We've got event crews, robotics labs and a couple of operator training schools asking for the same thing: a ride-in mech frame. That's a caged seat on two legs with feet. It doesn't walk, but the pilot raises, lowers and levels it from the seat. Figure on 20 a year. It's a mid-priced machine, and the buyers maintain it themselves with ordinary hand tools. Later they'll want to hang body panels and accessories on it, and swap the feet for another ground module without taking the cab apart.

One pilot, up to 120 kg, with eyes at least 2.5 m off the floor and at least half a metre of up-and-down travel, end to end in under a minute. For boarding, the footrest has to come below 1.4 m. Lowered, the frame must go through a door 3 m high and 1.4 m wide. It stands on a patch of floor 1.4 m wide and 1.7 m long, with nothing bolted down and nothing folding out. Our hoist lifts 250 kg, so the empty machine has to stay under that.

It works in halls and on paved yards, sometimes in light rain, and the cab must stay level on slopes up to 5 degrees. People will stand up in it, so the footrest takes 1,200 N on one foot and each armrest 400 N. A 200 N forward push must not tip it, at chest height with the pilot seated or 1.1 m above the footrest with the pilot standing, at full height and on that slope too. Run it from a 24 V battery that lasts a two-hour session with ten trips up and down. If the power dies, one helper on the ground must be able to bring the pilot down.

## Design

**What the pilot's weight does**

The pilot sits well ahead of the ankles, so most loads are moments. With the ankle 410 mm from the heel and the pilot's centre of gravity at 1,320 mm, the pilot gives 120 × 9.81 × 0.91 = 1,071 N m. I allow 80 kg for the cab at about 0.9 m, which adds 706 N m. Half of the total is about 0.9 kN m per ankle.

Standing is worse than sitting. A tread's centre is 1,298 mm ahead of the ankle and 130 mm off centre, so the nearer leg takes (310 + 130)/620 = 71% of the pilot.

**Getting half a metre of travel**

Knee-jointed legs are the first candidate. Two 1.1 m links that fold by 0.5 m put the knee 0.70 m off the load line. With half of 200 kg on each leg, that is 981 × 0.70 = 690 N m per knee. A telescoping leg needs only an axial force, 200 × 9.81 × cos 21°/2 = 0.92 kN, so I telescope.

The stroke is 600 mm along a leg that leans 21 degrees, or 560 mm of height. At full height 350 mm of overlap remains.

The inner leg is 40 × 40 × 3 tube. Between the sleeve's mouth and the hip, the cab and the seated pilot bend it by about 0.5 degrees in steel and 1.5 in aluminium, so it is S355 steel. With the pilot on one tread, the nearer leg sees about 0.81 kN m, which is 813,000/4,860 = 167 MPa. A 200 N push adds about 45 MPa.

**The jack beside the leg**

A 52 mm gear motor does not fit a 34 mm bore, so the jack has its own 60 mm housing outboard of the sleeve. A yoke reaches through a slot and carries the inner leg. The Tr20 x 4 screw hangs from a bearing at its top. The cab therefore pulls on it, and it cannot buckle over its 720 mm span.

Acetal pads guide the leg, about 300 mm apart at full height. Seated, they take 389/0.298 = 1.3 kN at each end. With friction of 0.2 they add about 0.5 kN, so the jack needs 1.4 kN. With the pilot on one tread the nearer jack needs 1.15 + 0.4 × 813/298 = 2.2 kN. It is rated at 3 kN: 3,000 × 0.004/(2π × 0.32) = 6 N m, which is what the motor gives. The screw locks itself, the motor has a spring brake, and a steel safety nut runs unloaded 3 mm below the bronze one.

**Leaning and levelling**

A drive in the ankle would have to hold 0.9 kN m in a small joint. A strut from jack housing to toe acts 917 mm from the ankle and needs about 1.0 kN. Foot, leg and strut then form a triangle. The strut's 255 mm of stroke gives 12 to 28 degrees of lean. The cab is level at 21 degrees from the plumb line, so a 5 degree slope needs 16 to 26.

With the pilot on one tread at full height the nearer strut sees about 1.7 kN, just over its continuous rating of 1.6 kN. Its Tr10 x 2 screw locks itself, so the motor carries this only while it moves, and the drive peaks at 3 kN.

The rod is bored 11 mm for the screw. Taking the rod's stiffness over the longest strut, 1,456 mm, a 16 mm rod buckles at 2.4 kN and an 18 mm one at 4.3 kN. I use 18 mm, hard chromed.

**Staying upright without outriggers**

The feet are 1,670 mm long and together 1,220 mm wide over the toe shoes. A 200 N push 1.1 m above the tread acts 3.0 m up at full height, so it needs 600 N m of restoring moment. With feet of 1,520 mm I estimate only 740 N m on the level, which leaves little for wind. The last 150 mm add 310 × 9.81 × 0.15 = 456 N m, which makes about 1,200 N m.

Weight in the heels provides nearly a quarter of that. Solid heel crosses add 9 kg over tube, and four bars in the side rails add 8.4 kg. At 1.63 and 1.50 m behind the toe edge they give about 270 N m.

On a 5 degree downslope the push leaves about 500 N m for wind. At 10 m/s, the limit I set for use outdoors, some 1.5 m² of pilot and open cage catch 60 × 1.2 × 1.5 = 108 N at about 2.7 m, or 290 N m. Without the heel weights only 230 N m would be left. Body panels catch more wind and need a sum of their own.

The strut stands on the centre rail, 180 mm behind the toe cross. Its peak of 3 kN bends that rail with 3,000 × 975 × 180/1,155 = 456,000 N mm, or 456,000/3,470 = 131 MPa. At the point of tipping a foot carries about 1.8 kN on its toe edge, 105 mm ahead of the toe cross. The side rails take that at 189,000/6,940 = 27 MPa, even with no help from the arches. All are S235. The strut anchor is wider than its rail, and its 6 mm base alone would see 1,500 × 48/336 = 214 MPa, so a rib supports it on either side.

A tilt switch opens half a degree forward of level and blocks raising and forward lean. A height switch bypasses it when the cab is right down, so the cab can dip for boarding.

**Cab, footrest and armrests**

A welded core frame carries the seat. Steel connectors join core, sills and legs, with two M12 bolts 120 mm apart at each hip. The cage is 1.5 mm tube, kept light because its front pillars stand beyond the toes.

The footrest arms are 30 × 30 × 3 S355. With 1,200 N at a tread's centre the nearer arm takes 84%. At the seat bolt's hole the bare tube would see 341,000/1,296 = 263 MPa, ignoring the sleeve welded in it. With the load on the tread's front outer corner it would be about 375 MPa, above the 355 MPa yield. Each arm therefore has a 3 × 30 mm S355 plate welded to either side, from its root to the first bend, which gives 487,000/(1,296 + 900) = 222 MPa. Past the plates the tube has no such hole, and sees 446,000/2,340 = 191 MPa.

The armrests are 5 mm S355. Under 400 N the right one, whose joystick sits further inboard, reaches about 270 MPa in bending and twist combined at its narrowest web.

**Making twenty a year**

That volume pays for jigs but not for moulds or dies.
- Frames are sawn tube and laser-cut, folded plate, welded and, except for the bare stainless roof hoop, powder coated. Where a bolt crosses a loaded tube, a sleeve keeps the walls from being crushed.
- Pin holes in lugs are reamed after welding, so distortion does not misalign them.
- Yokes, bearing blocks and shins are milled aluminium; most strut parts are turned.
- The two consoles are printed in nylon powder.

Motors, screws, bearings, sensors, seat, harness and battery are bought.

**Power and cables**

The 25 V, 10 Ah battery and the control board hang in a sealed box under the seat. Its lid comes off downward. Each leg has a driver board behind a hatch. One trunk cable per leg runs down the inner leg and coils in the sleeve, where it spans 243 to 843 mm.

No shaft joins the two sides. The controller compares their sensors and stops the machine at 3 mm of difference.

**Assembly and service**

Each leg is built as a module and pinned to its foot, then the strut is pinned in and the arches are bolted on. The finished cab is lowered onto both legs and bolted at the hips. Seat, trunk plugs and box lid follow. Two ankle pins and four toe pins release both feet.

With no power, a helper releases the brakes and winds both jacks from behind with a twin crank. That takes 600/4 = 150 turns. A push of 50 N at 80 mm gives 2 N m per leg. With the pilot seated, the screw takes 920 × 0.004/(2π) × (1/0.32 − 2) = 0.7 N m of that, and the drag of motor and gearboxes comes on top.

**Check against the brief**

- Eye height: met. The cushion is at 2.20 m at full height, so a short pilot's eyes are at about 2.9 m.
- Travel and time: met, 560 mm in 600/13 = 46 s.
- Boarding: met. The tread comes to 1.34 m level and 1.19 m dipped.
- Door: met, 2.58 m high when lowered and level, 1.22 m wide.
- Floor patch: met, 1.22 × 1.67 m at the feet. The cab reaches about 0.35 m past the toes.
- Mass: met on paper. The parts as drawn add up to roughly 190 kg, so weigh the first one.
- Slope: met facing up or down it, within the lean range at both ends. Missed across it, because the two jacks run in step. Levelling that way too would take jacks that run to different heights, and roll joints where leg and strut meet the foot, so I ask the buyer: can it always stand facing up or down the slope?
- Footrest: met on paper. With the load on the tread's front outer corner the arm reaches 222 MPa, below its 355 MPa yield. Past the arm's end the tray's outer edge, a 42 × 3 mm strip with a 26 × 3 mm skirt, sees 1,200 × 100/665 = 180 MPa, below the 235 of its S235.
- Armrests: met on paper, at about 270 MPa, below the 355 MPa yield.
- 200 N push: to be tested. I estimate 620 N seated and 360 N standing on a 5 degree downslope.
- Battery: to be tested. Electronics take 96 Wh and twenty runs about 50 Wh, of 188 Wh above the quarter held in reserve.
- Lowering without power: to be tested. Measure the drag, and time it with a pilot aboard. If the drag exceeds 1.3 N m per leg, the crank needs a longer throw.
- Light rain: to be tested.
- Panels, accessories and foot swap: met, with spare holes, two sockets under the core and pinned feet.
- Hand-tool service: met for the bolted and pinned modules.
- Price: not costed. Parts and shop hours must be added up before release.

Two weak spots stay open. The cage is no rollover structure: I ask the buyer whether the pilots need one, which would take heavier pillars and a new tipping sum. The struts have no hand drive, so without power the cab keeps its lean, and facing down a 5 degree slope the tread stops about 1.43 m up. They need a drive that the helper can reach, which isn't in the model yet.

The model that follows doesn't level across a slope. That holds up its release until the buyer accepts the limit or it is cured.

design.py (build123d, millimetres) builds the pieces and their assembly, and ends with product, the parts list, where each made piece names the folder of its shop programs. Its other words: bodies: what moves as one, the first standing still; joins: how the copies of a body hold; joints: a tree, each at 0 in the pose drawn; loops: pins that close a linkage; couples: gears, screws, belts and cables; springs: their two ends; cables: drawn only; order: each copy with the way it comes from, and how far; show: about six seconds of the product at work; carries: the load of its use; yearly: how many are made in a year; spec: the ratings, loads, sizes and flows of such a product; drives: what moves each axis; tools: tool points with their payload; unit: two parts of one bought reducer or screw. Part 1 of 5:

FILE: design.py
"""Ride-in mech frame: a caged seat on two telescoping legs, each leaned by a screw strut.

x points to the toes, y to the pilot's left, z up. Leg pieces are drawn for the right leg, with z
along it from the ankle; the left leg is the same module turned half round, in a housing of the other hand.
"""
import math
from functools import cache
from typing import NamedTuple

from build123d import *


def sin(degrees):
    return math.sin(math.radians(degrees))


def cos(degrees):
    return math.cos(math.radians(degrees))


def tan(degrees):
    return math.tan(math.radians(degrees))


class Section(NamedTuple):
    """Stock tube or bar: no wall is solid, no h is round."""
    w: float
    h: float = 0
    wall: float = 0
    r: float = 0


class Cut(NamedTuple):
    """A sawn length of stock along an axis, with a mitre at either end."""
    section: Section
    axis: str
    start: float
    end: float
    mitres: tuple = (0, 0)


class Drilled(NamedTuple):
    """A hole from a point; with a thread length, d is the thread's size; with a bolt, it takes that bolt's crush sleeve."""
    at: tuple
    way: tuple
    d: float
    depth: float
    thread: float = 0
    reamed: bool = False
    bolt: int = 0


class Fold(NamedTuple):
    """Sheet thickness and inside bend radius."""
    t: float
    r: float = 0


FORE, AFT, LEFT, RIGHT, UP, DOWN = (1, 0, 0), (-1, 0, 0), (0, 1, 0), (0, -1, 0), (0, 0, 1), (0, 0, -1)
SIDES = (-1, 1)  # right, left
STANDING = (Align.CENTER, Align.CENTER, Align.MIN)
HANGING = (Align.CENTER, Align.CENTER, Align.MAX)
PITCH = {3: 0.5, 4: 0.7, 5: 0.8, 6: 1, 8: 1.25, 10: 1.5, 12: 1.75, 16: 1.5, 18: 1.5, 35: 1}
CLEAR = {3: 3.4, 4: 4.5, 5: 5.5, 6: 6.6, 8: 9, 10: 11, 12: 13}
LEAD_IN = 0.5
SLEEVE_WALL = 2.5  # of the sleeves that keep bolts from crushing tubes
CABLE_HOLE, BUSH_WALL = 11, 1.2  # nylon cable bush
CLINCH_HOLE, VENT = 5.4, 4  # for an M4 clinch nut; the vent of a tube that is welded shut


def mouth(bore, z):
    """The lead-in of a turned bore that opens upward, as corners (radius, z)."""
    return [(bore / 2 + LEAD_IN, z), (bore / 2, z - LEAD_IN)]


def foot(diameter, z):
    """The lead-in of a turned spigot that points down."""
    return [(diameter / 2 - LEAD_IN, z), (diameter / 2, z + LEAD_IN)]


def bolt_sleeve(bolt, length):
    return Cut(Section(CLEAR[bolt] + 2 * SLEEVE_WALL, 0, SLEEVE_WALL), "Z", -length, 0)


def bolt_hole(at, way, bolt, length):
    return Drilled(at, way, bolt_sleeve(bolt, length).section.w + 0.2, length, bolt=bolt)


# ---------------------------------------------------------------- overall
HEIGHT = 3048
FOOT_LENGTH = 1670
STANCE = 1220
FRAME = 40  # side of the steel frame tube
HALF = FRAME / 2
FRAME_TUBE = Section(FRAME, FRAME, 2, 4)
TUBE_NUT, TUBE_NUT_T = Section(35.8, 35.8, 0, 2.5), 12  # M10 nut welded into a tube's end

# ---------------------------------------------------------------- foot
SHOE_W, SHOE_L, SHOE_H, LIP_W, LIP_Z, LIP_LEAN = 170, 85, 92, 146, 62, 28
SHOE, RAMP = Fold(4, 4), Fold(3, 9)
RAMP_Z, RAMP_KNEE, RAMP_TIP = 43, (36, 37), (83, 11)  # its underside, from the shoe's back
RIB_T, RIB_Y, RIB_H = 6, 62, 12
PAD_T = 5
TOE_PAD = (76, 160)
ARCH_W, ARCH_DEPTH, ARCH_H, ARCH_Y = 100, 50, 300, 155
ARCH = Fold(2, 3)
ARCH_HEEL_R, ARCH_HEEL_SLOPE, ARCH_TOE_SLOPE, ARCH_KNEE_X = 25, 50, 30, 1165
ARCH_SLOTS, ARCH_SLOT = (440, 530), (50, 22)
ARCH_SIDE_HOLES, ARCH_SIDE_HOLE = [(420, 275), (720, 266), (720, 284), (890, 275)], 6  # for body panels
FOOT_Y = STANCE / 2 - ARCH_Y - SHOE_W / 2
BASE_Z = 28
BASE_TOP = BASE_Z + HALF
BASE_HALF = ARCH_Y + ARCH_W / 2
RAIL_Y = BASE_HALF - HALF
ARCH_BOLT_Y = RAIL_Y - ARCH_Y
HEEL_BLOCK_L, HEEL_BLOCK_W, HEEL_BLOCK_TOP, HEEL_POCKET = 80, 22, 62, 14
HEEL_BLOCK_R, HEEL_CHAMFER, HEEL_SOCKET = 5, 2, Section(FRAME + 0.4, FRAME + 0.4, 0, 4.2)
HEEL_BLOCK_Y = BASE_HALF + 1
HEEL_PAD = (70, 20)
HEEL_X = HEEL_BLOCK_L / 2
SHOE_X = FOOT_LENGTH - SHOE_L
TOE_X = SHOE_X - HALF
ANKLE_X, ANKLE_Z = 410, 74
ANKLE_TUBE = Section(FRAME, 80, 3, 6)
TOE_PIN_X, TOE_PIN_Z = 1385, 76
ARCH_TAIL_X, ARCH_TAIL_Z = HEEL_X - HALF - ARCH.t, (10, 55)
ARCH_LINE = [  # the outside of the arch, from heel to toe
    (ARCH_TAIL_X, ARCH_TAIL_Z[0]),
    (ARCH_TAIL_X, ARCH_TAIL_Z[1]),
    (ARCH_TAIL_X + (ARCH_H - ARCH_TAIL_Z[1]) / tan(ARCH_HEEL_SLOPE), ARCH_H),
    (ARCH_KNEE_X, ARCH_H),
    (SHOE_X, ARCH_H - (SHOE_X - ARCH_KNEE_X) * tan(ARCH_TOE_SLOPE)),
]
SHOE_LINE = [((SHOE_H - LIP_Z) * tan(LIP_LEAN), SHOE_H), (0, LIP_Z), (0, PAD_T), (SHOE_L, PAD_T)]
RAMP_LINE = [(SHOE.t + LEAD_IN, RAMP_Z), RAMP_KNEE, RAMP_TIP]

SIDE_RAIL = Cut(FRAME_TUBE, "X", 0, TOE_X - HEEL_X - FRAME)
CENTRE_RAIL = Cut(FRAME_TUBE, "X", 0, TOE_X - HALF - ANKLE_X - ANKLE_TUBE.h / 2)
HEEL_CROSS = Cut(FRAME_TUBE._replace(wall=0), "Y", -HEEL_BLOCK_Y - HEEL_POCKET, HEEL_BLOCK_Y + HEEL_POCKET)  # solid, against tipping forward
HEEL_WEIGHT = Cut(Section(35, 35, 0, 2), "Z", -220, 0)  # a counterweight in each side rail's heel end; it is also the nut of the arch's bolt
TOE_CROSS = Cut(FRAME_TUBE, "Y", -BASE_HALF, BASE_HALF)
ANKLE_CROSS = Cut(ANKLE_TUBE, "Y", HALF - RAIL_Y, RAIL_Y - HALF)
ANKLE_CROSS_HOLES = [Drilled((0, 0, -HALF), UP, VENT, ANKLE_TUBE.wall)]
HEEL_BOLTS, TOE_BOLTS = (ARCH_BOLT_Y, -ARCH_BOLT_Y), (0, -ARCH_BOLT_Y)  # outward from an arch's middle
HEEL_CROSS_HOLES = [*[Drilled((-HALF, s * (ARCH_Y + y), 0), FORE, CLEAR[10], FRAME) for s in SIDES for y in HEEL_BOLTS],
                    *[Drilled((0, s * HEEL_CROSS.end, 0), (0, -s, 0), 10, 24, 20) for s in SIDES]]
TOE_CROSS_HOLES = [bolt_hole((HALF, y, 0), AFT, 10, FRAME) for y in (0, *(s * (ARCH_Y + y) for s in SIDES for y in TOE_BOLTS))]
TUBE_NUT_HOLES = [Drilled((0, 0, 0), DOWN, 10, TUBE_NUT_T, TUBE_NUT_T)]
HEEL_WEIGHT_DROP = (FRAME - HEEL_WEIGHT.section.h) / 2 - FRAME_TUBE.wall  # it lies on the floor of the tube
HEEL_WEIGHT_HOLES = [Drilled((0, HEEL_WEIGHT_DROP, 0), DOWN, 10, 27, 22)]

# Ankle: 20 mm flag pin in two flanged bronze bushes 20 x 26 x 15
ANKLE_PIN, ANKLE_BUSH_D, ANKLE_BUSH_L, ANKLE_FLANGE_D, ANKLE_FLANGE_T = 20, 26, 15, 32, 3
LUG_T, LUG_PLAY, ANKLE_LUG_BASE, ANKLE_LUG_R = 10, 0.3, 66, 20
FLAG_AT, FLAG_T = (20, -9), 4  # screw that keeps a pin from turning
FLAG_HOLE = Drilled((*FLAG_AT, LUG_T / 2), DOWN, 6, LUG_T, LUG_T)
ANKLE_LUG_HOLES = [Drilled((0, 0, LUG_T / 2), DOWN, ANKLE_PIN, LUG_T, reamed=True), FLAG_HOLE]

# Strut eyes: 12 mm pins in flanged bushes 12 x 14
EYE_PIN, EYE_BUSH_D, EYE_BUSH_L, EYE_FLANGE_D, EYE_FLANGE_T = 12, 14, 7, 20, 1
TOE_BAR_L, TOE_SHOULDER, TOE_THREAD = 128, 10, 12  # a toe pin is turned by a spanner, and comes out between the arches
ROD_D, ROD_WALL = 18, 3.5
TOE_BAR = Cut(Section(25, 30), "Y", -TOE_BAR_L / 2, TOE_BAR_L / 2)
ANCHOR = Fold(6, 6)
ANCHOR_L, ANCHOR_EAR_R = 56, 16
ANCHOR_INSIDE = TOE_BAR_L / 2 + EYE_FLANGE_T + LUG_PLAY
ANCHOR_RIB = Cut(Section(FRAME, 6), "Y", HALF, ANCHOR_INSIDE - ANCHOR.r)  # carries the anchor where it is wider than the centre rail
ANCHOR_HOLES = [Drilled((0, s * (ANCHOR_INSIDE + ANCHOR.t), 0), (0, -s, 0), EYE_BUSH_D, ANCHOR.t, reamed=True) for s in SIDES]
TOE_BAR_HOLES = [Drilled((0, 0, TOE_BAR.section.w / 2), DOWN, ROD_D, TOE_BAR.section.w, TOE_BAR.section.w),  # M18 x 1.5 for the rod
                 *[Drilled((0, s * TOE_BAR_L / 2, 0), (0, -s, 0), 10, 21, 16) for s in SIDES]]

# ---------------------------------------------------------------- leg
LEAN, LEAN_RANGE, LIFT_RANGE = 21, (12, 28), (-500, 100)
LEG, SLEEVE_W = 40, 60
JACK_Y = -SLEEVE_W
LEG_Y = FOOT_Y + JACK_Y
SLEEVE_FOOT, MOUTH, JACK_TOP = 175, 1520, 1532
LEG_FOOT, LEG_TOP, SPARE_SCREWS = 1070, 2275, (1880, 2010)
SLEEVE = Cut(Section(SLEEVE_W, SLEEVE_W, 5, 2), "Z", SLEEVE_FOOT, MOUTH)
JACK_HOUSING = Cut(Section(SLEEVE_W, SLEEVE_W, 3, 2), "Z", SLEEVE_FOOT, JACK_TOP)
# Bright precision steel tube: the pilot sags it by under 1 degree at full height, where aluminium of this size gives nearly 2
INNER_LEG = Cut(Section(LEG, LEG, 3, 4), "Z", LEG_FOOT, LEG_TOP)
SLEEVE_BORE = SLEEVE_W - 2 * SLEEVE.section.wall
JACK_BORE = SLEEVE_W - 2 * JACK_HOUSING.section.wall
LEG_BORE = LEG - 2 * INNER_LEG.section.wall
TUBE_PLAY = 0.4  # of a block in a raw tube
YOKE_SLOT_W, YOKE_SLOT_R, YOKE_SLOT_TOP = 16, 7, 1190
WINDOW_R = 5
WINDOWS = [(1410, 48, 20), (1330, 30, 20), (1245, 22, 20), (1125, 100, 20)]  # place, length, width
SHORT_COVER, LONG_COVER = (830, 140, 26), (560, 350, 20)  # place, length, width
GUARD, GUARD_T, GUARD_SCREWS = (1255, 400, 28), 2, (1063, 1205, 1447)  # clear; it keeps fingers and rain out of the windows
COVER_T, COVER_LAP, COVER_SCREW_IN = 1.5, 4, 8
SHIN_PLUG, SHIN_TOP, SHIN_BOLTS, SHIN_CORNER, SHIN_R = SLEEVE_BORE - TUBE_PLAY, 255, (200, 238), 1.5, 12
DOWEL_D, SHIN_DOWEL_L = 6, 20  # the sleeve stops on it
ANKLE_LUG_Y = LEG / 2 + ANKLE_FLANGE_T + LUG_PLAY + LUG_T / 2

# Guides, with 0.4 of play: the pads are faced to suit a sleeve that is off size
WEAR_PAD_W, WEAR_PAD_L, WEAR_PAD_T, WEAR_PAD_R = 36, 40, 4.8, 3
BUTTON_D, BUTTON_FIT, BUTTON_H, BUTTONS, PAD_GROOVE = 8, 7.8, 2.8, (-11, 11), (12, 3.2)
MOUTH_PADS, FOOT_PADS = MOUTH - 30, LEG_FOOT + 22
WIPER_T, WIPER_BITE = 3, 0.4
FACES = (FORE, LEFT, AFT, RIGHT)

# Yoke and lead screw Tr20 x 4
YOKE_W, YOKE_H, YOKE_CORNER, NECK_W, NECK_R, SPIGOT_H = 44, 40, 10, 14, 5.5, 62
YOKE_SCREW_Z, YOKE_CABLE_D, MAGNET_D, MAGNET_T = 52, 10, 10, 3
# The nut floats in the yoke and rocks on a ball seat, so it follows the screw; two dowels in slots keep it from turning.
JACK_SCREW_D, JACK_LEAD, NUT_D, NUT_FLOAT, NUT_SEAT_R = 20, 4, 30, 1.25, 60
NUT_FLANGE_D, NUT_FLANGE_T, NUT_DOWEL_Z, NUT_DOWEL_L = 42, 14, -26, 10
NUT_SEAT_D = NUT_D + 2 * NUT_FLOAT
# The safety nut runs unloaded under it, turned by two dogs. The gap closes as the bronze wears, and at 2 mm the nut is renewed.
SAFETY_NUT_T, WEAR_GAP, DOG_W, DOG_L = 16, 3, 6, 8
SPIGOT = Section(LEG_BORE - TUBE_PLAY, LEG_BORE - TUBE_PLAY, 0, 3)
MAGNET_HOLES = [Drilled((YOKE_W / 2, 0, -YOKE_H / 2), AFT, MAGNET_D + 0.1, MAGNET_T),  # for the length sensor, and for the height switch
                Drilled((-YOKE_W / 2, JACK_Y + 5, -9), FORE, MAGNET_D + 0.1, MAGNET_T)]
NUT_DOWEL_HOLES = [Drilled((s * YOKE_W / 2, JACK_Y, NUT_DOWEL_Z), (-s, 0, 0), DOWEL_D, NUT_DOWEL_L, reamed=True) for s in SIDES]
YOKE_HOLES = [Drilled((0, SPIGOT.h / 2, YOKE_SCREW_Z), RIGHT, 5, 15, 14.5), *MAGNET_HOLES, *NUT_DOWEL_HOLES]
BLOCK_W, BLOCK_CORNER = JACK_BORE - TUBE_PLAY, 10
CONDUIT_D, CONDUIT_WALL, CONDUIT_SEAT = 10, 1, 10.2  # tubes in the housing's corners keep the leads off yoke and screw
CONDUIT_AT = (BLOCK_W - CONDUIT_D) / 2
CONDUITS = [(CONDUIT_AT, -CONDUIT_AT), (-CONDUIT_AT, -CONDUIT_AT), (CONDUIT_AT, CONDUIT_AT)]
BUFFER_D, BUFFER_BORE, BUFFER_T, STOP_BOSS, OVERRUN = 27, 21, 3, 7.5, 2
BEARING_BLOCK_Z = LEG_FOOT + LIFT_RANGE[1] + OVERRUN + BUFFER_T + STOP_BOSS
BEARING_BLOCK_H, BLOCK_BORE, BLOCK_RELIEF, BLOCK_SCREW_Z = 46, 26, 2, 13
BEARING_BORE, BEARING_SPLIT, BEARING_D, BEARING_W, BEARING_SUNK = 12, 23, 32, 15.9, 4  # 3201-2RS
BEARING_NUT_D, BEARING_NUT_H = 21, 7.6  # self-locking: the cab hangs on it
BEARING_Z = BEARING_BLOCK_Z + BEARING_BLOCK_H - BEARING_SUNK - BEARING_W
STEADY_H, STEADY_BUSH_L = 20, 12
LOWEST_YOKE = LEG_FOOT + LIFT_RANGE[0]
STEADY_TOP = LOWEST_YOKE - YOKE_H - NUT_FLANGE_T - WEAR_GAP - SAFETY_NUT_T - OVERRUN - BUFFER_T - STOP_BOSS
# A limit switch trips at a gap of 4 mm, 1.5 mm past the end of the range. The buffer's boss stands higher than the switch, and takes a stall.
LIMIT_SWITCH, LIMIT_Y, LIMIT_FIX, LIMIT_SUNK = (19, 10, 7), -19.5, -5.5, 2.5
# With no power, the brake knobs are turned and the cab is wound down from behind: 150 turns of 2 N m on an 8 mm hexagon in each leg.
MITRE_BOX, MITRE_SHAFT_D, MITRE_HUB_L, WINDER, WINDER_HEX = 30, 14, 10, (5.1, 23), 8
MITRE_SCREWS = [(s * 11, s * 11) for s in SIDES]
WINDER_Z = STEADY_TOP - STEADY_H - MITRE_BOX / 2
# The twin crank lets one helper wind both legs in step: its bar couples two cranks as a side rod does, and is pushed round with 50 N.
# It is kept folded on two magnets under the left foot's inner arch
CRANK_THROW, CRANK_END, CRANK_KEY_L, CRANK_SPAN = 80, 12, 58, 2 * FOOT_Y
CRANK_PIN, CRANK_PIN_L, CRANK_PIN_THREAD = 8, 20, 11  # ISO 7379
CRANK_ARM = Cut(Section(20, 10), "X", -CRANK_END, CRANK_THROW + CRANK_END)
CRANK_BAR = Cut(Section(19, 0, 2), "X", -CRANK_END, CRANK_SPAN + CRANK_END)
CRANK_ARM_HOLES = [Drilled((0, 0, CRANK_ARM.section.h / 2), DOWN, 6, CRANK_ARM.section.h, CRANK_ARM.section.h), Drilled((CRANK_THROW, 0, CRANK_ARM.section.h / 2), DOWN, 9.3, CRANK_ARM.section.h)]
CRANK_BAR_HOLES = [Drilled((x, 0, CRANK_BAR.section.w / 2), DOWN, CRANK_PIN + 0.2, CRANK_BAR.section.w) for x in (0, CRANK_SPAN)]
CRANK_MAGNET, CRANK_AT = (20, 5), (250, 10)
LEG_MOTOR_D, LEG_MOTOR_PCD, LEG_BOSS_H, LEG_SHAFT_D, LEG_SHAFT_L = 52, 40, 3, 12, 22
LEG_MOTOR_STAGES = [(52, 62), (50, 105), (46, 28), (40, 16)]  # gearbox, motor, brake, encoder
SPACER_H, SPACER_BORE, KEY_HOLE = 46, 28, 8
SPACER_Z = BEARING_BLOCK_Z + BEARING_BLOCK_H
LEG_MOTOR_Z = SPACER_Z + SPACER_H
BRAKE_Z = sum(length for _, length in LEG_MOTOR_STAGES[:2]) + LEG_MOTOR_STAGES[2][1] / 2
BRAKE_HOLE = Drilled((-LEG_MOTOR_STAGES[2][0] / 2, 0, BRAKE_Z), FORE, 6, 10)
CONDUIT = Cut(Section(CONDUIT_D, 0, CONDUIT_WALL), "Z", STEADY_TOP - STEADY_H - 5, SPACER_Z)
CONDUIT_HOLES = [Drilled((CONDUIT_D / 2, 0, BEARING_BLOCK_Z - 4), AFT, 4, CONDUIT_D / 2)]  # for a limit switch's lead
LEG_COUPLING_D, LEG_COUPLING_L, LEG_COUPLING_Z, JOURNAL_D = 26, 34, SPACER_Z + 7, 10
LEG_SET_SCREWS, FLAT = (8, 26), 1
MOTOR_BOLTS = [(LEG_MOTOR_PCD / 2 * cos(a), LEG_MOTOR_PCD / 2 * sin(a)) for a in (45, 135, 225, 315)]
BEARING_BLOCK_HOLES = [*[Drilled((s * BLOCK_W / 2, 0, BLOCK_SCREW_Z), (-s, 0, 0), 10, 18, 16) for s in SIDES],
                       Drilled((LIMIT_FIX, LIMIT_Y, 0), UP, 3, 12, 9)]
STEADY_BLOCK_HOLES = [*[Drilled((s * BLOCK_W / 2, 0, -STEADY_H / 2), (-s, 0, 0), 5, 14, 11) for s in SIDES], Drilled((LIMIT_FIX, LIMIT_Y, 0), DOWN, 3, 12, 9)]
MITRE_HOLES = [Drilled((x, y, -STEADY_H), UP, 4, 15, 12) for x, y in MITRE_SCREWS]
SPACER_HOLES = [*[Drilled((x, y, SPACER_H), DOWN, CLEAR[5], SPACER_H) for x, y in MOTOR_BOLTS],
                *[Drilled((LEG_MOTOR_D / 2, 0, LEG_COUPLING_Z - SPACER_Z + z), AFT, KEY_HOLE, 16) for z in LEG_SET_SCREWS]]
SPACER_FOOT, SPACER_PILOT, SPACER_SEAT = 0.1 - BEARING_SUNK, BEARING_D - 0.06, SPACER_H - LEG_BOSS_H - 1
SPACER_OUTSIDE = [*foot(SPACER_PILOT, SPACER_FOOT), (SPACER_PILOT / 2, 0), (LEG_MOTOR_D / 2, 0), (LEG_MOTOR_D / 2, SPACER_H)]
SPACER_INSIDE = [*mouth(BEARING_D, SPACER_H), (BEARING_D / 2, SPACER_SEAT), (SPACER_BORE / 2, SPACER_SEAT), (SPACER_BORE / 2, SPACER_FOOT)]
LEG_COUPLING_INSIDE = [*mouth(LEG_SHAFT_D, LEG_COUPLING_L), (LEG_SHAFT_D / 2, LEG_COUPLING_L / 2 - 1), (JOURNAL_D / 2, LEG_COUPLING_L / 2 - 1), (JOURNAL_D / 2, 0)]
LEG_COUPLING_HOLES = [Drilled((LEG_COUPLING_D / 2, 0, z), AFT, 6, 12, 11.5) for z in LEG_SET_SCREWS]

# Leg electrics
TRAY = Fold(3, 4)
TRAY_W, TRAY_L, TRAY_ROOF, TRAY_SCREWS, TRAY_GLAND, TRAY_GLAND_D = 50, 254, 32, (24, 212), (0, 8), 12
BOARD_T, BOARD_CORNER, BOARD_HOLE, STANDOFF_H, STANDOFF_D, PLUG_H = 1.6, 2, 3.2, 8, 4.2, 10
LEG_BOARD, LEG_BOARD_Z = (48, 220), 128
LEG_BOARD_HOLES = [(x, y) for x in (-19.5, 19.5) for y in (-105, 0, 105)]
LEG_PLUGS = {"jack motor": (0, 88), "strut motor": (0, 42), "power": (-13, 9), "jack brake": (17.5, 9), "strut brake": (-17.2, -8.5), "trunk": (1.5, -17), "loop": (11.5, -38.5),
             "strut encoder": (19.5, -72), "jack encoder": (19.5, -87), "limits": (-19.3, -83), "length": (-7, -104), "load": (7, -104)}
# Behind the leg, a hatch lays the whole board and its plugs open.
HATCH_Z, HATCH_OPENING, HATCH, HATCH_T, GASKET_T = SLEEVE_FOOT + LEG_BOARD_Z, (226, 50), (252, 56), 3, 1.5
HATCH_SCREWS = [(s * (HATCH[0] / 2 - 6), k * 14) for s in SIDES for k in SIDES]
HEIGHT_SWITCH, HEIGHT_SWITCH_FIX = (26, 36, 13), 11  # it closes only with the cab right down
HEIGHT_SWITCH_Z = LOWEST_YOKE + MAGNET_HOLES[1].at[2]
TILT_SWITCH, TILT_SWITCH_Z, TILT_SWITCH_FIX = (50, 36, 20), 640, 19  # low on the rigid housing, it reads lean and slope but not the legs' sag
# Right down, sill and hip plate stand 40 to 50 above the jack housings: a hand there presses a sensing pad, which stops the descent.
SENSING_PAD, PAD_LEAD_AT = (56, 56, 8), (8, 1502)
SENSOR_W, SENSOR_T, SENSOR_SPAN, SENSOR_SCREW_IN = 30, 10, (240, 1400), 12
PORT_AT, PORT_HOLE = (-15, 1500), 13  # the strut's socket, in front and above the motor, where the whole bore lies free behind it
SWITCH_LEAD_AT = (18, WINDER_Z - 4)
INLET_FLANGE, INLET_FIX, INLET_BACK = (19, 36, 3), 14, 15  # behind the flange, with the solder cups
STATION, STATION_Z, STATION_FIX, STATION_BUTTONS, STATION_LEAD = (68, 106, 53), 800, (20, 45), 20, 8
CLAMP, CLAMP_GROOVE, CLAMP_SCREWS = (30, 16, 120), (8.5, 9, 8.2), (1780, 1880)
TRUNK_D, TRUNK_ENTRY, PLUG_OUT, PLUG_TAIL = 9, 2070, 28, 22
CLIP_Y, CLIP_SCREW, CLIP_T = -14, 12, 1.2  # on the shin: it takes the coil's pull off the board's plugs
CLIP_R = TRUNK_D / 2 + CLIP_T
COIL_R, COIL_TURNS, COIL_SPAN = 19, 26, (SHIN_TOP + 18, LEG_FOOT - YOKE_H - 14)  # 234 closed; it spans 243 to 843, 3.6 times that at most

# Hip: two M12 bolts, at 50 N m, press the leg through loose sleeves against the outboard wall of its socket
PLUG_HEAD = 4  # the leg's plug leads it into the socket, whose cap sets the cab down on it and keeps the rain out
SOCKET = Cut(Section(45, 45, 2, 4), "Z", 2110, LEG_TOP + PLUG_HEAD)
HIP_BOLTS, HIP_WASHER = (2133, 2253), (19.5, 2)
CRUSH_SLEEVE = Cut(Section(20, 0, 3.5), "Z", 0, 42)
SOCKET_INBOARD = (SOCKET.section.h - LEG) / 2 - SOCKET.section.wall
SOCKET_HOLES = [Drilled((0, s * SOCKET.section.h / 2, z), (0, -s, 0), d, SOCKET.section.wall) for z in HIP_BOLTS for s, d in zip(SIDES, (CLEAR[12], CRUSH_SLEEVE.section.w + 0.5))]


def wall_hole(face, width, wall, z, d, thread=False, across=0):
    """A hole through one wall of a square tube along z."""
    at = (face[0] * width / 2 + abs(face[1]) * across, face[1] * width / 2 + abs(face[0]) * across, z)
    return Drilled(at, (-face[0], -face[1], 0), d, wall, wall if thread else 0)


def cover_screws(cover):
    return [cover[0] + s * (cover[1] / 2 - COVER_SCREW_IN) for s in SIDES]


SENSOR_SCREWS = (SENSOR_SPAN[0] + SENSOR_SCREW_IN + 90, SENSOR_SPAN[1] - SENSOR_SCREW_IN)
SLEEVE_WINDOWS = WINDOWS + [(z, length - 4 * COVER_SCREW_IN, width - 2 * COVER_LAP) for z, length, width in (SHORT_COVER, LONG_COVER)]
SLEEVE_HOLES = [
    *[wall_hole(face, SLEEVE_W, SLEEVE.section.wall, MOUTH_PADS + z, BUTTON_D) for face in FACES for z in BUTTONS],
    *[wall_hole(LEFT, SLEEVE_W, SLEEVE.section.wall, z, CLEAR[10]) for z in SHIN_BOLTS],
    *[wall_hole(LEFT, SLEEVE_W, SLEEVE.section.wall, z, 4, True) for cover in (SHORT_COVER, LONG_COVER) for z in cover_screws(cover)],
    *[wall_hole(LEFT, SLEEVE_W, SLEEVE.section.wall, z, 4, True) for z in GUARD_SCREWS],
    *[wall_hole(FORE, SLEEVE_W, SLEEVE.section.wall, z, 4, True) for z in SENSOR_SCREWS],
]
JACK_WALL = JACK_HOUSING.section.wall


def housing_holes(side):
    """A jack housing's holes by their use. The right leg has the height and tilt switches, and the left one the ground station"""
    front, rear = (-side, 0, 0), (side, 0, 0)

    def hole(face, z, d, thread=False, across=0):
        return wall_hole(face, SLEEVE_W, JACK_WALL, z, d, thread, across)

    holes = {
        "bearing": [hole(face, BEARING_BLOCK_Z + BLOCK_SCREW_Z, 10.2) for face in (front, rear)],
        "steady": [hole(face, STEADY_TOP - STEADY_H / 2, CLEAR[5]) for face in (front, rear)],
        "tray": [hole(front, SLEEVE_FOOT + z, CLEAR[4]) for z in TRAY_SCREWS],
        "hatch": [hole(rear, HATCH_Z + z, 4, True, y) for z, y in HATCH_SCREWS],
        "socket": [hole(front, PORT_AT[1], PORT_HOLE, across=PORT_AT[0]), *[hole(front, PORT_AT[1] + s * INLET_FIX, 3, True, PORT_AT[0]) for s in SIDES]],
        "brake": [hole(rear, LEG_MOTOR_Z + BRAKE_Z, PORT_HOLE)],
        "plugged": [hole(rear, z, PORT_HOLE) for z in (WINDER_Z, LOWEST_YOKE - YOKE_H - NUT_FLANGE_T - WEAR_GAP / 2)],  # to wind by hand; to gauge the wear gap and grease the screw
        "lead": [hole(rear, SWITCH_LEAD_AT[1], PORT_HOLE, across=SWITCH_LEAD_AT[0])],
        "pad": [hole(rear, PAD_LEAD_AT[1], TRAY_GLAND_D + 0.3, across=PAD_LEAD_AT[0])],
    }
    if side < 0:
        return {**holes, "height": [hole(rear, HEIGHT_SWITCH_Z + s * HEIGHT_SWITCH_FIX, 4, True) for s in SIDES], "tilt": [hole(rear, TILT_SWITCH_Z + s * TILT_SWITCH_FIX, 4, True) for s in SIDES]}
    return {**holes, "station": [hole(rear, STATION_Z + s * STATION_FIX[1], 4, True, s * STATION_FIX[0]) for s in SIDES]}


LEG_WALL = INNER_LEG.section.wall
TRUNK_HOLES = [wall_hole(LEFT, LEG, LEG_WALL, TRUNK_ENTRY, PORT_HOLE), *[wall_hole(LEFT, LEG, LEG_WALL, TRUNK_ENTRY + s * INLET_FIX, 3, True) for s in SIDES]]
SPARE_HOLES = [wall_hole(RIGHT, LEG, LEG_WALL, z, 5, True) for z in SPARE_SCREWS]  # for body panels
INNER_LEG_HOLES = [
    *[wall_hole(face, LEG, LEG_WALL, FOOT_PADS + z, BUTTON_D) for face in FACES for z in BUTTONS],
    *[wall_hole(LEFT, LEG, LEG_WALL, z, CLEAR[5]) for z in (LEG_FOOT + YOKE_SCREW_Z, *CLAMP_SCREWS)],
    *SPARE_HOLES,
    *TRUNK_HOLES,
    *[wall_hole(LEFT, LEG, LEG_WALL, z, CRUSH_SLEEVE.section.w + 0.3) for z in HIP_BOLTS],
    *[wall_hole(RIGHT, LEG, LEG_WALL, z, CLEAR[12]) for z in HIP_BOLTS],
]
SHIN_HOLES = [Drilled((0, SHIN_PLUG / 2, z), RIGHT, 10, 27, 22) for z in SHIN_BOLTS]
CLIP_HOLES = [Drilled((CLIP_SCREW, CLIP_Y, SHIN_TOP), DOWN, 4, 13, 10)]
SHIN_DOWEL_HOLE = Drilled((LEG / 2 + 1, 0, SLEEVE_FOOT - DOWEL_D / 2), AFT, DOWEL_D, 15, reamed=True)
CLAMP_HOLES = [Drilled((0, 0, s * (CLAMP_SCREWS[1] - CLAMP_SCREWS[0]) / 2), RIGHT, 5, CLAMP[1], CLAMP[1]) for s in SIDES]
TRAY_HOLES = [*[Drilled((0, -JACK_BORE / 2, z), LEFT, CLINCH_HOLE, TRAY.t) for z in TRAY_SCREWS],
              *[Drilled((x, -JACK_BORE / 2, LEG_BOARD_Z + z), LEFT, STANDOFF_D, TRAY.t, reamed=True) for x, z in LEG_BOARD_HOLES]]

# ---------------------------------------------------------------- strut: depths run down from its upper pin
STRUT_PIN = (48, 1345)  # ahead of the leg's axis, and along it
STRUT_LUG_BASE, STRUT_LUG_R, EYE_W, EYE_D = 80, 14, 22, 30
STRUT_LUG_Y = EYE_W / 2 + EYE_FLANGE_T + LUG_PLAY + LUG_T / 2
STRUT_LUG_HOLES = [Drilled((0, 0, LUG_T / 2), DOWN, EYE_PIN, LUG_T, reamed=True), FLAG_HOLE]
BARREL = Cut(Section(35, 0, 1.5), "Z", -552, -22)
BARREL_BORE = BARREL.section.w - 2 * BARREL.section.wall
BARREL_FIT = BARREL_BORE - 0.25
KNUCKLE_AT, KNUCKLE_R, KNUCKLE_NECK_D, KNUCKLE_NECK, KNUCKLE_END, KNUCKLE_SCREW = 541, 34, 44, 485, 572, 493
ROD_THREADS = (18, 36)
# Inside the barrel
HEAD_FLANGE, HEAD_END, HEAD_SCREW, BARREL_CABLE = 18, 34, 28, 40
STRUT_MOTOR_FACE, STRUT_MOTOR_PCD, STRUT_BOSS_D, STRUT_BOSS_H = 178, 24, 18, 1.5
STRUT_MOTOR_STAGES = [(30, 34), (30, 64), (26, 18), (26, 16)]  # gearbox, motor, brake, encoder with limit contacts
STRUT_SHAFT_D, STRUT_SHAFT_L = 8, 15
CARRIER_L, CARRIER_WEB, CARRIER_BORE = 46, 12, 8.5
THRUST_D, THRUST_H, THRUST_WASHER_T = 16, 5, 1.5  # F8-16M
STRUT_COUPLING_D, STRUT_COUPLING_L, STRUT_SET_SCREWS = 16, 26, (6, 20)
CARRIER_END = STRUT_MOTOR_FACE + CARRIER_L
CARRIER_SCREW = CARRIER_END - CARRIER_WEB / 2
STRUT_COUPLING_END = CARRIER_END - CARRIER_WEB - THRUST_H
STRUT_SCREW_D, STRUT_LEAD, COLLAR_D, COLLAR_T, STRUT_SCREW_END = 10, 2, 14, 4, 535
STRUT_NUT_D, STRUT_NUT_L, PISTON_L, PISTON_SCREW, ROD_SCREW = 22, 20, 54, 10, 48
# The strut's safety nut runs unloaded under the bronze one, turned by two dogs that reach 2 mm into it. If the bronze strips, the piston drops 3 mm:
# the dogs come out, and the safety nut holds the load on a ball bearing. It then only spins with the screw, and the strut moves no more.
CATCH_D, CATCH_L, CATCH_GAPS, CATCH_DOG = 16, 10, (1, 3), (3, 3)
CATCH_BEARING, CATCH_LEDGE = (18, 10.2, 5.5), 1.5  # F10-18M
CATCH_FLOOR = STRUT_NUT_L + CATCH_L + sum(CATCH_GAPS) + CATCH_BEARING[2]
ROD_SEAT, CATCH_BORE, LEDGE_BORE = CATCH_FLOOR + CATCH_LEDGE, CATCH_BEARING[0] + 0.2, ROD_D - PITCH[ROD_D]
STRUT_BUFFER_D, TOP_BUFFER, END_BUFFER = 31, (17, 12), (22, 3)  # bore and length; the piston meets them before the nut meets the collar
GUIDE_D, GUIDE_L, SCRAPER_D, SCRAPER_T = 20, 15, 26, 5
ROD_GROUND_D = 17.93  # with its chrome the rod is 18 f7, for a wrapped bush to ISO 3547 in an H7 seat
STRUT_BOLTS = [(STRUT_MOTOR_PCD / 2 * cos(a), STRUT_MOTOR_PCD / 2 * sin(a)) for a in (45, 135, 225, 315)]
HEAD_SPIGOT = [*foot(BARREL_FIT, -HEAD_END), (BARREL_FIT / 2, BARREL.end), (BARREL.section.w / 2, BARREL.end)]
HEAD_NOSE = [(EYE_D / 4, EYE_D / 2 - 1), (EYE_D / 2, EYE_D / 4 - 1), (EYE_D / 2, -HEAD_FLANGE), (BARREL.section.w / 2, -HEAD_FLANGE)]
CARRIER_INSIDE = [*mouth(STRUT_BOSS_D, 0), (STRUT_BOSS_D / 2, CARRIER_WEB - CARRIER_L), (CARRIER_BORE / 2, CARRIER_WEB - CARRIER_L), (CARRIER_BORE / 2, -CARRIER_L)]
PISTON_INSIDE = [*mouth(STRUT_NUT_D, 0), (STRUT_NUT_D / 2, -STRUT_NUT_L), (CATCH_BORE / 2, -STRUT_NUT_L), (CATCH_BORE / 2, -CATCH_FLOOR),
                 (LEDGE_BORE / 2, -CATCH_FLOOR), (LEDGE_BORE / 2, -ROD_SEAT), (ROD_D / 2, -ROD_SEAT), (ROD_D / 2, -PISTON_L)]
KNUCKLE_TOP, KNUCKLE_SEAT, KNUCKLE_FOOT = KNUCKLE_AT - KNUCKLE_NECK, KNUCKLE_AT + BARREL.start, KNUCKLE_AT - KNUCKLE_END
KNUCKLE_BORE, KNUCKLE_CHAMFER = BARREL.section.w + 0.2, 2
BARREL_THREAD, BARREL_CHAMFER, KNUCKLE_RELIEF = 21, 0.6, 4  # M35 x 1
KNUCKLE_THREAD = (KNUCKLE_SEAT + KNUCKLE_RELIEF, KNUCKLE_SEAT + BARREL_THREAD - 3)


def on_leg(ahead, along, lean=LEAN):
    """x and z of a point of the leg."""
    return ANKLE_X + along * sin(lean) + ahead * cos(lean), ANKLE_Z + along * cos(lean) - ahead * sin(lean)


def strut_length(lean):
    return math.dist(on_leg(*STRUT_PIN, lean), (TOE_PIN_X, TOE_PIN_Z))


STRUT_L = strut_length(LEAN)
STRUT_RANGE = (strut_length(LEAN_RANGE[1]) - STRUT_L, strut_length(LEAN_RANGE[0]) - STRUT_L)
STRUT_TILT = math.degrees(math.asin((on_leg(*STRUT_PIN)[0] - TOE_PIN_X) / STRUT_L))
ROD_SUNK = 10  # past the toe pin's axis
ROD_L = round(strut_length(LEAN_RANGE[1]) + ROD_SUNK - (CARRIER_END + TOP_BUFFER[1] + OVERRUN + ROD_SEAT))
ROD = Cut(Section(ROD_D, 0, ROD_WALL), "Z", -ROD_L, 0)
PISTON_AT = STRUT_L + ROD_SUNK - ROD_L - ROD_SEAT
# At this lean a plugged port in the knuckle's neck looks through barrel and piston at the gap between the nuts. The screw is greased there, and
# the gap is gauged: 1 mm when new, and the nuts are renewed at 1.4. Knuckle and rod are turned until the holes line up, and then locked
GAUGE_LEAN, GAUGE_HOLE, GAUGE_PLUG = 12.5, 6, 8
NUT_GAP_AT = STRUT_NUT_L + CATCH_GAPS[0] / 2
GAUGE_AT = round(PISTON_AT + strut_length(GAUGE_LEAN) - STRUT_L + NUT_GAP_AT)


def radial_hole(face, outside, z, d, depth, thread=0):
    return Drilled((face[0] * outside / 2, face[1] * outside / 2, z), (-face[0], -face[1], 0), d, depth, thread)


BARREL_HOLES = [*[radial_hole(face, BARREL.section.w, -HEAD_SCREW, CLEAR[4], 4) for face in (LEFT, RIGHT)],
                *[radial_hole(face, BARREL.section.w, -CARRIER_SCREW, 4.1, 4) for face in FACES],
                radial_hole(AFT, BARREL.section.w, -GAUGE_AT, GAUGE_HOLE, 4),
                radial_hole(AFT, BARREL.section.w, -BARREL_CABLE, CABLE_HOLE, 4)]
STRUT_HEAD_HOLES = [Drilled((0, EYE_W / 2, 0), RIGHT, EYE_BUSH_D, EYE_W, reamed=True), *[radial_hole(face, BARREL_FIT, -HEAD_SCREW, 4, 11, 9) for face in (LEFT, RIGHT)]]
HEAD_SUNK = 3.2  # the motor's screws lie under the buffer
CARRIER_HOLES = [*[Drilled((x, y, 0), DOWN, CLEAR[3], CARRIER_L) for x, y in STRUT_BOLTS],
                 *[radial_hole(face, BARREL_FIT, STRUT_MOTOR_FACE - CARRIER_SCREW, 4, 13, 10) for face in FACES],
                 *[radial_hole(FORE, BARREL_FIT, STRUT_MOTOR_FACE - STRUT_COUPLING_END + z, 6, 9) for z in STRUT_SET_SCREWS]]
CARRIER_SINKS = [Drilled((x, y, -CARRIER_L), UP, 6, HEAD_SUNK) for x, y in STRUT_BOLTS]
STRUT_COUPLING_HOLES = [radial_hole(FORE, STRUT_COUPLING_D, z, 4, 7, 6) for z in STRUT_SET_SCREWS]
PISTON_HOLES = [radial_hole(FORE, BARREL_FIT, -PISTON_SCREW, 4, 8, 7), radial_hole(FORE, BARREL_FIT, -ROD_SCREW, 4, 11, 10), radial_hole(AFT, BARREL_FIT, -NUT_GAP_AT, GAUGE_HOLE, 9)]
KNUCKLE_HOLES = [*[radial_hole(face, KNUCKLE_NECK_D, KNUCKLE_AT - KNUCKLE_SCREW, 6, 8, 7) for face in (FORE, AFT)], radial_hole(AFT, KNUCKLE_NECK_D, KNUCKLE_AT - GAUGE_AT, GAUGE_PLUG, 9, 8)]

# ---------------------------------------------------------------- core frame
HIP_PLATE_T = 12  # one diameter of thread for the hip bolts
POST_Y = LEG_Y - SOCKET_INBOARD + SOCKET.section.h / 2 - HALF
SILL_INSIDE = POST_Y + HALF + HIP_PLATE_T
POST_X, HANGER_X, CORE_Z, POST_TOP = 1060, 1285, 1995, 2390  # right down, the post passes the sleeve with 25 mm for a finger
SILL_Z, SILL_H, SILL_W = 2080, 80, 30
CORE_TOP = CORE_Z + HALF
POST = Cut(FRAME_TUBE, "Z", -HALF, POST_TOP - CORE_Z)
HANGER = Cut(FRAME_TUBE, "Z", -HALF, SILL_Z + SILL_H / 2 - CORE_Z)
CORE_TUBE, CORE_NUT = Section(FRAME, FRAME, 3, 6), Section(33.8, 33.8, 0, 3.5)  # S355: it carries the footrest arms
CORE_CROSS = Cut(CORE_TUBE, "Y", HALF - POST_Y, POST_Y - HALF)
CORE_STUB, CORE_STUBS = Cut(Section(30, 30, 2, 4), "Z", -45, 0), (-25, 175)  # sockets for accessories, under the rear cross
SEAT_RAIL = Cut(FRAME_TUBE, "X", POST_X + HALF, HANGER_X - HALF)
HIP_TONGUE = (1170, 1190, 1262, 2205)  # root and top of its rear edge, front edge, height
SEAT_BOLT_Y, SEAT_BOLT_X = 190, (1150, 1370)
BOX_SCREW_Y = 120
CORE_CROSS_HOLES = [Drilled((0, s * BOX_SCREW_Y, -HALF), UP, 6, CORE_TUBE.wall, CORE_TUBE.wall) for s in SIDES]
ARMREST = Fold(5, 8)  # S355: the pilot pushes up from it
ARMREST_BOLTS, ARMREST_Z, ARMREST_WEB_END, ARMREST_END, ARMREST_Y = (2235, 2355), (2208, 2262), 1365, 1480, 232
HANGER_HOLES = [bolt_hole((0, HALF, z - CORE_Z), RIGHT, 10, FRAME) for z in (CORE_Z, SILL_Z)]
POST_HOLES = HANGER_HOLES + [bolt_hole((0, HALF, z - CORE_Z), RIGHT, 8, FRAME) for z in ARMREST_BOLTS]
SEAT_RAIL_HOLES = [bolt_hole((SEAT_BOLT_X[0], 0, HALF), DOWN, 8, FRAME), Drilled((SEAT_RAIL.end - FRAME, 0, -HALF), UP, VENT, FRAME_TUBE.wall)]
HIP_PLATE_HOLES = [*[Drilled((on_leg(0, z)[0] - POST_X, on_leg(0, z)[1] - SILL_Z, HIP_PLATE_T / 2), DOWN, 12, HIP_PLATE_T, HIP_PLATE_T) for z in HIP_BOLTS],
                   *[Drilled((x - POST_X, 0, HIP_PLATE_T / 2), DOWN, CLEAR[10], HIP_PLATE_T) for x in (POST_X, HANGER_X)]]

# Footrest: sized for the pilot standing on one tread
ARM_TUBE = Section(30, 30, 3, 6)
ARM_R, ARM_RUNS, ARM_BENDS = 90, (100, 85, 80), (80, 90)
ARM_START = (HANGER_X + HALF, CORE_TOP - ARM_TUBE.w / 2)
ARM_PLATE = Cut(Section(3, ARM_TUBE.w), "X", 0, ARM_RUNS[0])  # on either side of an arm, past the seat bolt's hole
FOOTREST_TILT = ARM_BENDS[1] - ARM_BENDS[0]
ARM_TOE = (  # where the last straight begins, from the arm's start
    ARM_RUNS[0] + 2 * ARM_R * sin(ARM_BENDS[0]) + ARM_RUNS[1] * cos(ARM_BENDS[0]) + ARM_R * sin(FOOTREST_TILT),
    -ARM_R * (1 - cos(ARM_BENDS[0])) - ARM_RUNS[1] * sin(ARM_BENDS[0]) - ARM_R * (cos(FOOTREST_TILT) - cos(ARM_BENDS[0])))
FOOTREST = Fold(3, 3)
FOOTREST_L, FOOTREST_SKIRT, FOOTREST_NOSE, FOOTREST_BOLTS, FOOTREST_NOTCH = 195, 29, 7, (18, 54), (45, 70, 30)

FOOTREST_HALF = SEAT_BOLT_Y + ARM_TUBE.h / 2
FOOTREST_TOP = ARM_TUBE.w / 2 + FOOTREST.t
RIM, RIM_H, RIM_IN = Fold(5, 5), 19, 2  # under the front edge, and straight under the rear one
TREAD, TREAD_T, TREAD_AT, TREAD_LAP, TREAD_SCREW_IN = (160, 100), 2, (100, 130), (20, 14), 9
ARM_HOLES = [bolt_hole((SEAT_BOLT_X[1] - ARM_START[0], 0, ARM_TUBE.w / 2), DOWN, 8, ARM_TUBE.w),
             *[bolt_hole((ARM_TOE[0] + x * cos(FOOTREST_TILT), ARM_TUBE.h / 2, ARM_TOE[1] + x * sin(FOOTREST_TILT)), RIGHT, 8, ARM_TUBE.h) for x in FOOTREST_BOLTS]]
TREAD_SCREWS = [(TREAD_AT[0] + k * (TREAD[0] / 2 - TREAD_SCREW_IN), s * TREAD_AT[1]) for s in SIDES for k in SIDES]

# ---------------------------------------------------------------- cage
SILL_REAR, CAGE_FRONT = 905, 1960
BRACKET = Fold(3, 4)
BRACKET_L, CORNER_BOLT_Z = 68, 22
CAGE_TUBE = FRAME_TUBE._replace(wall=1.5)
PILLAR_Y = SILL_INSIDE - HALF
FRONT_PILLAR_X, PILLAR_FOOT, KINK_Z, KINK = CAGE_FRONT - SILL_W - HALF, 2005, 2575, 10
REAR_PILLAR_X, REAR_RAKE, COLLAR_Z, ROOF_REAR = 952, 4, 2635, 985
CAP_T, ROW_D, ROW_PITCH, ROW_COUNTS = 3, 4.5, 40, (8, 10)
ROOF_Z = HEIGHT - HALF
BRACE_X, BRACE_RAKE, STAY_JOINT_Z, STAY_RAKE = 1385, 9, 2610, -2
BRACE_TUBE, STAY_BAR = Section(25, 25, 1.5, 3), Section(15, 15)
ROOF_BAR_Z = ROOF_Z - FRAME
ROOF_BAR_X = BRACE_X + (ROOF_BAR_Z - HALF - SILL_Z) * tan(BRACE_RAKE)
ROOF_BRACKET, ROOF_BRACKET_T = (48, 76), 3
STAY_JOINT = (STAY_JOINT_Z - SILL_Z) / cos(BRACE_RAKE)
STAY_SPAN = (STAY_JOINT_Z - SILL_Z) / cos(STAY_RAKE)
STAY_X = BRACE_X + (STAY_JOINT_Z - SILL_Z) * (tan(BRACE_RAKE) - tan(STAY_RAKE))
STAY_Y = SILL_INSIDE - BRACE_TUBE.h - STAY_BAR.h / 2
DISPLAY, DISPLAY_SCREWS = (28, 120, 80), (340, 390)
LAMP_Y, LAMP_Z, LAMP_D, LAMP_DEPTH, LAMP_STUD, LAMP_LEAD = 195, 2122, 86, 46, -22, -22
SILL_CABLE_X = (1335, CAGE_FRONT - SILL_W / 2)
TIE_D, TIE_THREAD = 4, 16
TIE_L = 2 * (SILL_INSIDE + 7)

SILL = Cut(Section(SILL_W, SILL_H, 3, 2), "X", SILL_REAR, CAGE_FRONT - BRACKET.r)
FRONT_BEAM = Cut(Section(SILL_H, SILL_W, 3, 2), "Y", -SILL_INSIDE, SILL_INSIDE)
NUT_STRIP = Cut(Section(10, 25), "X", POST_X - 15, round(STAY_X) + 15)
LOWER_PILLAR = Cut(CAGE_TUBE, "Z", PILLAR_FOOT - SILL_Z, KINK_Z - SILL_Z, (0, KINK / 2))
UPPER_PILLAR = Cut(CAGE_TUBE, "Z", 0, (HEIGHT - CAP_T - KINK_Z) / cos(KINK), (-KINK / 2, -KINK))
REAR_PILLAR = Cut(CAGE_TUBE, "Z", -60, (ROOF_Z - HALF - SILL_Z) / cos(REAR_RAKE), (0, REAR_RAKE))
PILLAR_COLLAR = Cut(SOCKET.section, "Z", -7, 7)
ROOF_END = FRONT_PILLAR_X - (ROOF_Z - KINK_Z) * tan(KINK) - HALF / cos(KINK)
ROOF_RAIL = Cut(CAGE_TUBE, "Z", 0, ROOF_END - ROOF_REAR, (0, -KINK))
ROOF_BAR = Cut(CAGE_TUBE, "Y", -SILL_INSIDE, SILL_INSIDE)
BRACE = Cut(BRACE_TUBE, "Z", -25, (ROOF_BAR_Z - HALF - SILL_Z) / cos(BRACE_RAKE), (0, BRACE_RAKE))
STAY = Cut(STAY_BAR, "Z", -15, round(STAY_SPAN) + 15)
TIES = (18, UPPER_PILLAR.end - 24)  # along the upper pillar

SILL_WALL = SILL.section.wall
STRIP_SCREWS = [(POST_X, 10), (HANGER_X, 10), (BRACE_X, 8), (STAY_X, 8)]
SILL_HOLES = [*[bolt_hole((x, SILL_W / 2, 0), RIGHT, 8, SILL_W) for x in (REAR_PILLAR_X, FRONT_PILLAR_X)],
              *[Drilled((x, SILL_W / 2, 0), RIGHT, CLEAR[d], SILL_WALL) for x, d in STRIP_SCREWS],
              *[Drilled((x, SILL_W / 2, 0), RIGHT, CABLE_HOLE, SILL_WALL) for x in SILL_CABLE_X]]
NUT_STRIP_HOLES = [*[Drilled((x, NUT_STRIP.section.w / 2, 0), RIGHT, d, NUT_STRIP.section.w, NUT_STRIP.section.w) for x, d in STRIP_SCREWS],
                   Drilled((SILL_CABLE_X[0], NUT_STRIP.section.w / 2, 0), RIGHT, CABLE_HOLE + 0.5, NUT_STRIP.section.w)]
FRONT_BEAM_HOLES = [*[bolt_hole((SILL_W / 2, s * PILLAR_Y, k * CORNER_BOLT_Z), AFT, 8, SILL_W) for s in SIDES for k in SIDES],
                    *[bolt_hole((SILL_W / 2, s * LAMP_Y, LAMP_Z + LAMP_STUD - SILL_Z), AFT, 8, SILL_W) for s in SIDES],
                    *[Drilled((SILL_W / 2, s * LAMP_Y + LAMP_LEAD, LAMP_Z + LAMP_STUD - SILL_Z + 6), AFT, CABLE_HOLE, SILL_WALL) for s in SIDES]]
LOWER_PILLAR_HOLES = [bolt_hole((0, HALF, 0), RIGHT, 8, FRAME),
                      *[bolt_hole((HALF, 0, k * CORNER_BOLT_Z), AFT, 8, FRAME) for k in SIDES],
                      *[Drilled((0, HALF, LOWER_PILLAR.end - ROW_PITCH * (k + 1)), RIGHT, ROW_D, FRAME) for k in range(ROW_COUNTS[0])]]
UPPER_PILLAR_HOLES = [*[Drilled((0, HALF, z), RIGHT, CLEAR[TIE_D], FRAME) for z in TIES],
                      *[Drilled((0, HALF, TIES[0] + ROW_PITCH * (k + 1)), RIGHT, ROW_D, FRAME) for k in range(ROW_COUNTS[1])]]
REAR_PILLAR_HOLES = [bolt_hole((0, HALF, 0), RIGHT, 8, FRAME)]
ROOF_RAIL_HOLES = [bolt_hole((0, HALF, ROOF_BAR_X - ROOF_REAR), RIGHT, 8, FRAME)]
BRACE_HOLES = [bolt_hole((0, BRACE_TUBE.h / 2, z), RIGHT, 8, BRACE_TUBE.h) for z in (0, STAY_JOINT)]
STAY_HOLES = [Drilled((0, STAY_BAR.h / 2, z), RIGHT, CLEAR[d], STAY_BAR.h) for z, d in ((0, 8), (STAY_SPAN, 8), *((z, 5) for z in DISPLAY_SCREWS))]

# ---------------------------------------------------------------- box under the seat, and controls
# The box is drawn open side up and hangs the other way: its lid comes off downward, and lays fuses, plugs and battery open.
# It is welded tight, with a gasket under the lid and only closed fasteners in its roof; its aluminium walls take the board's heat away.
BOX = Fold(2, 2)
BOX_L, BOX_H, BOX_TOP, BOX_PLAY = 156, 76, 2010, 3  # the play is to each seat rail: the box hangs on ears under the core crosses
BOX_X, BOX_HALF = (POST_X + HANGER_X) / 2, SEAT_BOLT_Y - HALF - BOX_PLAY
BOX_RIM, BOX_RIM_T, LID_T, LID_SCREW_X, LID_SCREW_PITCH = (BOX_L + 28, 2 * BOX_HALF + 12), 6, 3, BOX_L / 2 + 7, 110
LID_SCREWS = [(s * LID_SCREW_X, k * LID_SCREW_PITCH) for s in SIDES for k in (-1.5, -0.5, 0.5, 1.5)]
LID_Z = BOX_H + BOX_RIM_T + GASKET_T
EAR, EAR_W, EAR_LAP, EAR_END, EAR_HOLE, EAR_WASHER = Fold(3, 4), 30, 24, 13, 9, (17, 3)  # the hole gives an M6 screw 1.5 of play each way
EAR_Z, EAR_REACH = BOX_TOP - CORE_Z + HALF, HANGER_X - BOX_X - BOX_L / 2
GLAND_X, GLAND_Z, GLAND_D = (-54, -28, -2), 60, 16  # at this height the isolator's handle turns all round, 7 mm under the seat rail
GLAND_SEAL = (20, 1)
CAB_TRUNK_D = 8
BATTERY, BATTERY_AT = (72, 235, 45), (37, 17)
BATTERY_EAR, BATTERY_STUD = (30, 18, 3), 12
PANEL_X, PANEL_HOLE, SMALL_X, SOCKET_THREAD, BREATHER_D = 56, 22.3, 24, 8, 12
BOX_END_HOLES = {  # on the right the isolator and a breather; on the left the display's gland and the socket for a charger of 29.4 V, 2 A
    side: [*[(x, GLAND_D + 0.3) for x in GLAND_X], (PANEL_X, panel), (SMALL_X, small + 0.3)]
    for side, panel, small in ((-1, PANEL_HOLE, BREATHER_D), (1, GLAND_D + 0.3, SOCKET_THREAD))}
CONTROL_BOARD, CONTROL_BOARD_X = (70, 220), -38
CONTROL_BOARD_HOLES = [(x, y) for x in (-30, 30) for y in (-105, 0, 105)]
CONTROL_PLUGS = {"battery": (14, 11), "power right": (-16, -101), "trunk right": (-17, -88), "joystick": (18, -88), "lamp right": (16, -101),
                 "power left": (-16, 101), "trunk left": (-17, 88), "display": (20, 91), "lamp left": (16, 101), "stop": (20, 82)}
BATTERY_SCREW_Y = BATTERY[1] / 2 + BATTERY_EAR[1] - 7
BOX_HOLES = [*[Drilled((BATTERY_AT[0], BATTERY_AT[1] + s * BATTERY_SCREW_Y, 0), UP, 4, BOX.t, reamed=True) for s in SIDES],
             *[Drilled((CONTROL_BOARD_X + x, y, 0), UP, STANDOFF_D, BOX.t, reamed=True) for x, y in CONTROL_BOARD_HOLES]]
BOX_RIM_HOLES = [Drilled((x, y, BOX_RIM_T), DOWN, 4, BOX_RIM_T, BOX_RIM_T) for x, y in LID_SCREWS]
CONSOLE, CONSOLE_WALL, CONSOLE_TOP, CONSOLE_X, CONSOLE_SCREW_X = (92, 56, 58), 3, 6, 1430, 35
JOYSTICK_IN = 40  # the joystick stands inboard, so that at full throw a hand has 40 mm to brace and stay
CONSOLE_Y = {side: ARMREST_Y + CONSOLE[1] / 2 + 1 - JOYSTICK_IN * (side < 0) for side in SIDES}

# ---------------------------------------------------------------- seat: rows of place, half width, back, middle of the face, bolster
SEAT_X, SEAT_PAN_T, RECLINER_AT, RECLINER_Y, RECLINER_T, RECLINE = 1010, 18, (65, 95), 232, 10, (-20, 0)
PILOT_AT = (310, 0, 310)  # a seated pilot's centre of gravity
CUSHION_ROWS = [(122, 190, 16, 66, 74), (140, 214, 8, 82, 92), (200, 232, 6, 86, 118), (280, 240, 6, 88, 134), (360, 243, 6, 92, 138),
                (440, 240, 8, 98, 130), (505, 232, 10, 100, 116), (545, 220, 18, 92, 100), (562, 195, 36, 74, 78)]
BACKREST_ROWS = [(58, 190, 22, 86, 92), (80, 212, 6, 98, 104), (150, 220, 2, 100, 122), (240, 222, 0, 104, 160), (330, 222, 0, 104, 178), (420, 214, 0, 100, 160),
                 (510, 216, 0, 98, 138), (600, 238, 0, 96, 146), (680, 246, 0, 94, 150), (722, 240, 4, 90, 132), (738, 218, 16, 76, 104)]
NECK_ROWS = [(700, 196, 10, 84, 108), (750, 190, 10, 90, 116), (800, 180, 14, 92, 116), (850, 168, 18, 94, 112), (878, 158, 24, 92, 104), (890, 140, 36, 80, 88)]
HEADREST_ROWS = [(800, 100, 44, 104, 108), (825, 116, 36, 124, 130), (870, 118, 34, 130, 136), (915, 108, 38, 126, 130), (943, 88, 48, 114, 116), (955, 55, 64, 98, 100)]
WEBBING = Fold(2, 4)
WEBBING_W, BELT_SLOT_Y, BELT_SLOT_Z, BELT_ANCHOR_Z, BELT_Z, BUCKLE_D = 50, 70, 765, 560, 98, 76
HARNESS_BAR, BELT_PLATE_T, BELT_PLATE_TOP = (24, 240, 40), 3, 34
